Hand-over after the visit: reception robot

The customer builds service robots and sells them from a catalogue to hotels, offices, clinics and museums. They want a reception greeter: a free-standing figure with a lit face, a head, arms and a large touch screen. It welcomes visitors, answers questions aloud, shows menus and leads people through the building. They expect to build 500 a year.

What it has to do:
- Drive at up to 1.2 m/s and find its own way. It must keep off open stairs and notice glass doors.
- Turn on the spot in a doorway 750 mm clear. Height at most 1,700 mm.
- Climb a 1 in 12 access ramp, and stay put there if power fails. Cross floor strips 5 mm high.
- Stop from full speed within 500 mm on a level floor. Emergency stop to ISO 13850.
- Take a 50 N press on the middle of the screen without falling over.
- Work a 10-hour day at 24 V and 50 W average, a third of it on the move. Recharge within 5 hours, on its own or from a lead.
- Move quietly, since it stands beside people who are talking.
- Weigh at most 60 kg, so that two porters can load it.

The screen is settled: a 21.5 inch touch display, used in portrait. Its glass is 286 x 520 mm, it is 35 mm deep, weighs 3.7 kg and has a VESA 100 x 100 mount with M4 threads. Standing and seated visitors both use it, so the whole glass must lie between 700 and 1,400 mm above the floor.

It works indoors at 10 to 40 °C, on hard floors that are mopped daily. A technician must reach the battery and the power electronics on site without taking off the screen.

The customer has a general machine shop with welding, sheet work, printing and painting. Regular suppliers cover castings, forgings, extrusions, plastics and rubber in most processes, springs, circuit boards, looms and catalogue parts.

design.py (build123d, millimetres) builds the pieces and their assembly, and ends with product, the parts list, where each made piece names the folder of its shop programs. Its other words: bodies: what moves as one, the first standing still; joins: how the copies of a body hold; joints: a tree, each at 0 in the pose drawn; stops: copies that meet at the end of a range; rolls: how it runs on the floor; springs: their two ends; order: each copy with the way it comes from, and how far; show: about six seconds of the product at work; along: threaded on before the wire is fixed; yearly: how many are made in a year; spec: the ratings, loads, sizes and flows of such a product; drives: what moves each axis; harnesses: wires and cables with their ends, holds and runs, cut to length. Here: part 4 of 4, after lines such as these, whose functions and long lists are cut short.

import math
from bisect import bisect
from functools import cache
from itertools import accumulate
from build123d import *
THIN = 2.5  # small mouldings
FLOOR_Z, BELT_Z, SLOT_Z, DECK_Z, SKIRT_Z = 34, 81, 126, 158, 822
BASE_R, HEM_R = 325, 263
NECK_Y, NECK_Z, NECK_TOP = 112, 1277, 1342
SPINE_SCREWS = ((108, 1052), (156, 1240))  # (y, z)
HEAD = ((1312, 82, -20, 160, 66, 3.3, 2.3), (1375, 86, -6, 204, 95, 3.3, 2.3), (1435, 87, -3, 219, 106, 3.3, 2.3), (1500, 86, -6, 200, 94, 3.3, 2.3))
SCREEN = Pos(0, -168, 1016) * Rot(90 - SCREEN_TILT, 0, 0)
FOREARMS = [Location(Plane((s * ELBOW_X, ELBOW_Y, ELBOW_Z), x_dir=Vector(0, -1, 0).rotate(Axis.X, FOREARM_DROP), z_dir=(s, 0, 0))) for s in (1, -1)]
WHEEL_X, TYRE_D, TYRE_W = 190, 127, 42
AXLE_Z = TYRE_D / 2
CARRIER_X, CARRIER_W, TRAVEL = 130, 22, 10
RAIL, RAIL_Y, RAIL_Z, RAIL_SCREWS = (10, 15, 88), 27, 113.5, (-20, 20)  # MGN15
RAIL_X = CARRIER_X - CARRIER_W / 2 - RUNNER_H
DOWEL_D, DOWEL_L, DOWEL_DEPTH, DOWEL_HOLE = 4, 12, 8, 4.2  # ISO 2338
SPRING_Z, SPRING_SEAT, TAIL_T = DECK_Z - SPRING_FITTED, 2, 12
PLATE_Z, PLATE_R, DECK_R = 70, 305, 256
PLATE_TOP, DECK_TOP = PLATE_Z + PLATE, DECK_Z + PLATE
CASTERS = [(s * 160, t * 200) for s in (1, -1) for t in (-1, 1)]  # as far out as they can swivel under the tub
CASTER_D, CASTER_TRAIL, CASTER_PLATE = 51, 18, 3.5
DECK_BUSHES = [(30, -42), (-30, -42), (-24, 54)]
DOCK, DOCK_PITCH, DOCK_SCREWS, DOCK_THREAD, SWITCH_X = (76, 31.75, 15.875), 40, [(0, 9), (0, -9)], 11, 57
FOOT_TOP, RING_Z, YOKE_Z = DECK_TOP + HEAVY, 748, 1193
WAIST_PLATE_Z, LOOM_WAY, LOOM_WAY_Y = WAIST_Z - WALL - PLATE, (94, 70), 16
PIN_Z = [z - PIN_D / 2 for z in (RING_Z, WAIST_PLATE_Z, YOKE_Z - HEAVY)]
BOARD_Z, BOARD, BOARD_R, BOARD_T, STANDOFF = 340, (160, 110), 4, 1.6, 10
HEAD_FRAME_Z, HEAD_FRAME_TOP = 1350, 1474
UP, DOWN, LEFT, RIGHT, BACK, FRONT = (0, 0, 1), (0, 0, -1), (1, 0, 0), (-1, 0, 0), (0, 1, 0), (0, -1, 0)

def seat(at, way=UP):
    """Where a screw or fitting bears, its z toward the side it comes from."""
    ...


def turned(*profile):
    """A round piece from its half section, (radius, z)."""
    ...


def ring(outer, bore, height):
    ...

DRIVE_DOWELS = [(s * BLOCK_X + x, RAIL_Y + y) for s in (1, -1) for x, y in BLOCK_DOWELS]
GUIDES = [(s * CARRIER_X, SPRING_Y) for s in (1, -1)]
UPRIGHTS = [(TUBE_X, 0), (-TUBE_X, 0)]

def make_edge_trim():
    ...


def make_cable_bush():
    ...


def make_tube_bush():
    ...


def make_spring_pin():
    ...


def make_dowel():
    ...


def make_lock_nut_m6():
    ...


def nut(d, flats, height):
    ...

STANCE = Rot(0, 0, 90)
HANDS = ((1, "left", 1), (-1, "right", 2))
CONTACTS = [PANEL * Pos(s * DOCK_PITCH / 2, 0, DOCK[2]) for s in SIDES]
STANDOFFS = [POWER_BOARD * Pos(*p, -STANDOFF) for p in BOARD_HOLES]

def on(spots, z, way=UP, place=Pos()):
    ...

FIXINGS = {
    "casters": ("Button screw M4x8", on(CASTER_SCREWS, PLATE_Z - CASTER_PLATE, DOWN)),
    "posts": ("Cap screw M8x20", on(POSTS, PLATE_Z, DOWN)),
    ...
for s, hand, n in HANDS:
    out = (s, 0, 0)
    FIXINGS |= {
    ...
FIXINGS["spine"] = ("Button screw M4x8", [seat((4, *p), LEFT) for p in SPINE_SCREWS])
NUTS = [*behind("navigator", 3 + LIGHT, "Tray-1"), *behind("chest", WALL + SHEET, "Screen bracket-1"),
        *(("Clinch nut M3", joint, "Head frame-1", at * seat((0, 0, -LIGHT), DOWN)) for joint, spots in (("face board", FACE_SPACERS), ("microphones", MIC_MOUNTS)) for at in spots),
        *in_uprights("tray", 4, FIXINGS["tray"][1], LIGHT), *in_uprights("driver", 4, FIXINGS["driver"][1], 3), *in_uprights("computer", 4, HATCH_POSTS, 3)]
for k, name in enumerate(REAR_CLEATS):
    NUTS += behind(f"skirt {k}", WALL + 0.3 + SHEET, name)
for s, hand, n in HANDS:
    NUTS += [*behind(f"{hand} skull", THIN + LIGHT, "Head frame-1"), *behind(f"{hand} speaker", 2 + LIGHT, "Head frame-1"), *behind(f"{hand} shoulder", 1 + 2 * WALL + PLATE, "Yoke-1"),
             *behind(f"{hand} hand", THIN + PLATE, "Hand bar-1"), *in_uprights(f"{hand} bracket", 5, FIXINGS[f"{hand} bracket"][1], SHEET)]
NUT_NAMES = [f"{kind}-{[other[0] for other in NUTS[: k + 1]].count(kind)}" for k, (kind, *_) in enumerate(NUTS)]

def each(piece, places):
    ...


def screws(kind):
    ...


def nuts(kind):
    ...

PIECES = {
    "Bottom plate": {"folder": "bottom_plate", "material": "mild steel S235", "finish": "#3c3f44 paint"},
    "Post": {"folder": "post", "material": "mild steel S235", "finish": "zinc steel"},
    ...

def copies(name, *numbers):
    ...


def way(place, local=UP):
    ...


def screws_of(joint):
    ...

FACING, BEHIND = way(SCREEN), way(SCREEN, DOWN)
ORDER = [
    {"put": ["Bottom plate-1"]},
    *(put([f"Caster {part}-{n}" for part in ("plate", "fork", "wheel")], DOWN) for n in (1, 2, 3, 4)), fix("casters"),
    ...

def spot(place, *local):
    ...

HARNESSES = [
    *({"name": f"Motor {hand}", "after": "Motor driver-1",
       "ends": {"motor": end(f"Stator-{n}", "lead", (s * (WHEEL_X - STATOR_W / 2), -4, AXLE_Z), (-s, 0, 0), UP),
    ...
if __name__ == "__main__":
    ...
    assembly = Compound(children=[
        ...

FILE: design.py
        *each(make_spring_pin(), (seat((*p, z), BACK) for z in PIN_Z for p in UPRIGHTS)),  # Spring pin
        *each(make_dowel(), on(DRIVE_DOWELS, DECK_Z - DOWEL_DEPTH)),  # Dowel
        *each(make_edge_trim(), (Pos(0, LOOM_WAY_Y, z) for z in (RING_Z, WAIST_PLATE_Z))),  # Edge trim
        *each(make_cable_bush(), on(DECK_BUSHES, DECK_TOP, DOWN)),  # Cable bush

        *each(make_tube_bush(), [seat((0, NECK_Y, YOKE_Z), DOWN), seat((0, NECK_Y, HEAD_FRAME_Z))]),  # Tube bush
        *each(ring(4.2, 3, STANDOFF), STANDOFFS),  # Standoff
        *each(turned((2, -4), (2.5, -4), (2.5, 0), (2, 0)), (seat((-4, *p), LEFT) * Pos(0, 0, 4) for p in SPINE_SCREWS)),  # Insert
        *each(nut(6, 10, 5.2), [c * seat((0, 0, z - DOCK[2]), DOWN) for z in (0, -6) for c in CONTACTS]),  # Nut M6
        *each(make_lock_nut_m6(), (f * seat((0, 0, -THIN - 1.6), DOWN) for f in FOREARMS)),  # Lock nut M6
        *each(ring(10, 5.3, 1), (at * Pos(0, 0, -1) for _, hand, _ in HANDS for at in FIXINGS[f"{hand} shoulder"][1])),  # Washer M5
        *each(ring(12, 6.4, 1.6), (f * Pos(0, 0, z) for f in FOREARMS for z in (THIN, -THIN - 1.6))),  # Washer M6
        *screws("Button screw M3x10"),  # Button screw M3x10
        *screws("Button screw M3x6"),  # Button screw M3x6
        *screws("Button screw M4x10"),  # Button screw M4x10
        *screws("Button screw M4x12"),  # Button screw M4x12
        *screws("Button screw M4x16"),  # Button screw M4x16
        *screws("Button screw M4x6"),  # Button screw M4x6
        *screws("Button screw M4x8"),  # Button screw M4x8
        *screws("Button screw M5x10"),  # Button screw M5x10
        *screws("Button screw M5x12"),  # Button screw M5x12
        *screws("Cap screw M3x10"),  # Cap screw M3x10
        *screws("Cap screw M3x25"),  # Cap screw M3x25
        *screws("Cap screw M4x30"),  # Cap screw M4x30
        *screws("Cap screw M5x16"),  # Cap screw M5x16
        *screws("Cap screw M6x12"),  # Cap screw M6x12
        *screws("Cap screw M6x16"),  # Cap screw M6x16
        *screws("Cap screw M6x25"),  # Cap screw M6x25
        *screws("Cap screw M8x20"),  # Cap screw M8x20
        *screws("Tapping screw 2.2x6.5"),  # Tapping screw 2.2x6.5
        *screws("Tapping screw 2.9x9.5"),  # Tapping screw 2.9x9.5
        *nuts("Clinch nut M3"),  # Clinch nut M3
        *nuts("Clinch nut M4"),  # Clinch nut M4
        *nuts("Clinch nut M5"),  # Clinch nut M5
        *nuts("Rivet nut M4"),  # Rivet nut M4
        *nuts("Rivet nut M5"),  # Rivet nut M5
    ])

# Head and arms are fixed. Below 0 a wheel droops into a hollow of the floor.
JOINTS = [
    *({"name": f"{hand} suspension", "type": "slide", "on": "body", "moves": f"{hand} carrier", "at": [s * (RAIL_X + RAIL[0] / 2), RAIL_Y, RAIL_Z], "axis": UP, "range": [-TRAVEL, TRAVEL]} for s, hand, _ in HANDS),
    *({"name": f"{hand} wheel", "type": "hinge", "on": f"{hand} carrier", "moves": f"{hand} wheel", "at": [s * WHEEL_X, 0, AXLE_Z], "axis": LEFT} for s, hand, _ in HANDS),
    *({"name": f"caster swivel {n}", "type": "hinge", "on": "body", "moves": f"caster fork {n}", "at": [x, y, PLATE_Z - 10], "axis": UP} for n, (x, y) in enumerate(CASTERS, 1)),
    *({"name": f"caster wheel {n}", "type": "hinge", "on": f"caster fork {n}", "moves": f"caster wheel {n}", "at": [x, y + CASTER_TRAIL, CASTER_D / 2], "axis": LEFT} for n, (x, y) in enumerate(CASTERS, 1)),
]


def stood(data):
    """The same, with every point and direction turned by the stance."""
    if isinstance(data, dict):
        return {key: stood(value) for key, value in data.items()}
    if not isinstance(data, (list, tuple)):
        return data
    if len(data) == 3 and all(isinstance(c, (int, float)) for c in data):
        return [round(c, 6) for c in way(STANCE, tuple(data))]
    return [stood(item) for item in data]


product = {
    "name": "Amy reception robot",
    "yearly": 500,
    "pieces": PIECES,
    "bodies": {
        "body": ["Bottom plate-1"],
        **{f"{hand} carrier": [*(f"{piece}-{n}" for piece in ("Wheel carrier", "Runner", "Axle cap", "Axle", "Stator", "Cable seal", "Wave spring", "Brake")), f"Buffer-{n + 2}", *copies("Bearing inner", 2 * n - 1, 2 * n),
                               *screws_of(f"{hand} axle"), *screws_of(f"{hand} brake"), *screws_of(f"{hand} runner")] for _, hand, n in HANDS},
        **{f"{hand} wheel": [f"Hub drum-{n}", f"Hub cover-{n}", f"Tyre-{n}", f"Rotor-{n}", f"Encoder ring-{n}", f"Brake disc-{n}", *copies("Bearing outer", 2 * n - 1, 2 * n), *screws_of(f"{hand} hub")] for _, hand, n in HANDS},
        **{f"caster {part} {n}": [f"Caster {part}-{n}"] for n in (1, 2, 3, 4) for part in ("fork", "wheel")},
    },
    "joins": [
        # MIG fillet welds, made in a jig that holds the tubes square and their ends flush
        *([f"Upright-{n}", plate, "weld"] for n in (1, 2) for plate in ("Column foot-1", "Skirt plate-1", "Waist plate-1", "Column cap-1")),
        ["Neck tube-1", "Yoke-1", "weld"], ["Neck flange-1", "Neck tube-1", "weld"],
        *([f"Standoff-{n}", "Tray-1", "press"] for n in range(1, len(STANDOFFS) + 1)),
        *([name, host, "press" if kind.startswith("Clinch") else "stake"] for name, (kind, _, host, _) in zip(NUT_NAMES, NUTS)),
        *([f"Tube bush-{n}", "Neck tube-1", "press"] for n in (1, 2)), *([f"Cable bush-{n}", "Deck-1", "press"] for n in (1, 2, 3)),
        *([f"Spring pin-{n}", f"Upright-{2 - n % 2}", "press"] for n in range(1, 7)),
        *([f"Dowel-{n}", f"Rail block-{(n + 1) // 2}", "press"] for n in (1, 2, 3, 4)),
        *([f"Microphone boot-{n}", "Microphone array-1", "press"] for n in range(1, 7)),
        # ABS to ABS, with methacrylate cement
        ["Lower rib-1", "Skirt front-1", "glue"], ["Upper rib-1", "Skirt front-1", "glue"],
        *(join for _, hand, n in HANDS for join in (
            [f"Stator-{n}", f"Axle-{n}", "press"], [f"Bearing outer-{2 * n - 1}", f"Hub cover-{n}", "press"], [f"Bearing outer-{2 * n}", f"Hub drum-{n}", "press"],
            [f"Rotor-{n}", f"Hub drum-{n}", "glue"], [f"Tyre-{n}", f"Hub drum-{n}", "overmould"], [f"Encoder ring-{n}", f"Hub cover-{n}", "glue"], [f"Cable seal-{n}", f"Axle-{n}", "glue"],
            [f"Buffer-{n}", f"Spring guide-{n}", "press"], [f"Buffer-{n + 2}", f"Wheel carrier-{n}", "glue"],
            [f"Side panel-{n}", f"Side ring-{n}", "glue"], [f"Side ring-{n}", "Skirt front-1", "glue"],
            [f"Ear lamp-{n}", "Head frame-1", "glue"], [f"Speaker gasket-{n}", f"Speaker-{n}", "glue"],
            # Ovals, pads and ears hide screws, and sit on peelable double-sided tape
            [f"Arm oval-{n}", f"Upper arm outer {hand}-1", "glue"], [f"Forearm pad-{n}", f"Forearm outer-{n}", "glue"], [f"Ear {hand}-1", f"Skull {hand}-1", "glue"])),
        *([f"Floor sensor-{n}", "Base tub-1", "glue"] for n in (1, 2, 3)),
        ["Sonar-1", "Skirt front-1", "glue"], ["Sonar-2", "Skirt back-1", "glue"], ["Battery pad-1", "Bottom plate-1", "glue"], ["Chest panel-1", "Torso front-1", "glue"], ["Neck-1", "Chest panel-1", "glue"], ["Visor-1", "Face shell-1", "glue"],
    ],
    "joints": stood(JOINTS),
    "stops": [stop for _, hand, n in HANDS for stop in ({"joint": f"{hand} suspension", "at": -TRAVEL, "between": [f"Wheel carrier-{n}", f"Buffer-{n}"]}, {"joint": f"{hand} suspension", "at": TRAVEL, "between": [f"Buffer-{n + 2}", "Deck-1"]})],
    "springs": stood([{"copy": f"Spring-{n}", "from": [f"{hand} carrier", [*GUIDES[n - 1], SPRING_Z]], "to": ["body", [*GUIDES[n - 1], DECK_Z]]} for _, hand, n in HANDS]),
    # Direct drive: 180 rpm on the 127 mm tyre gives 1.2 m/s; a 5 degree ramp at 0.5 m/s2 asks 2.7 N m of each wheel, and 1.5 N m of each 3.2 N m brake to stand on it.
    "drives": [{"joint": f"{hand} wheel", "by": [f"Stator-{n}", f"Rotor-{n}"], "rated": 3, "peak": 6, "speed": 1080, "brake": True} for _, hand, n in HANDS],
    # It also steers and turns on the spot, by the difference of its wheels
    "rolls": {"along": stood(FRONT), "wheels": [*([f"{hand} wheel", f"Tyre-{n}"] for _, hand, n in HANDS), *([f"caster wheel {n}", f"Caster wheel-{n}"] for n in (1, 2, 3, 4))]},
    "harnesses": stood(HARNESSES),
    "order": stood(ORDER),
    "show": [{"light": True, "seconds": 0.5}, {"move": {"roll": 700}, "seconds": 2.2},
             *({"move": {f"{hand} suspension": lift for _, hand, _ in HANDS}, "seconds": 0.4} for lift in (TRAVEL, 0)),
             {"move": {f"caster swivel {n}": 180 for n in (1, 2, 3, 4)}, "seconds": 0.6}, {"move": {"roll": 0}, "seconds": 2.2}],
    "spec": {"size": [None, 2 * BASE_R, HEAD[-1][0]], "grams": 53000, "volts": 24, "watts": 50, "run_hours": 10, "mates": [["Screen bracket-1", "VESA 100"]],
             "loads": stood([{"on": "Display-1", "newtons": 50, "way": BEHIND, "at": spot(SCREEN, 0, 0, 0)}])},
}
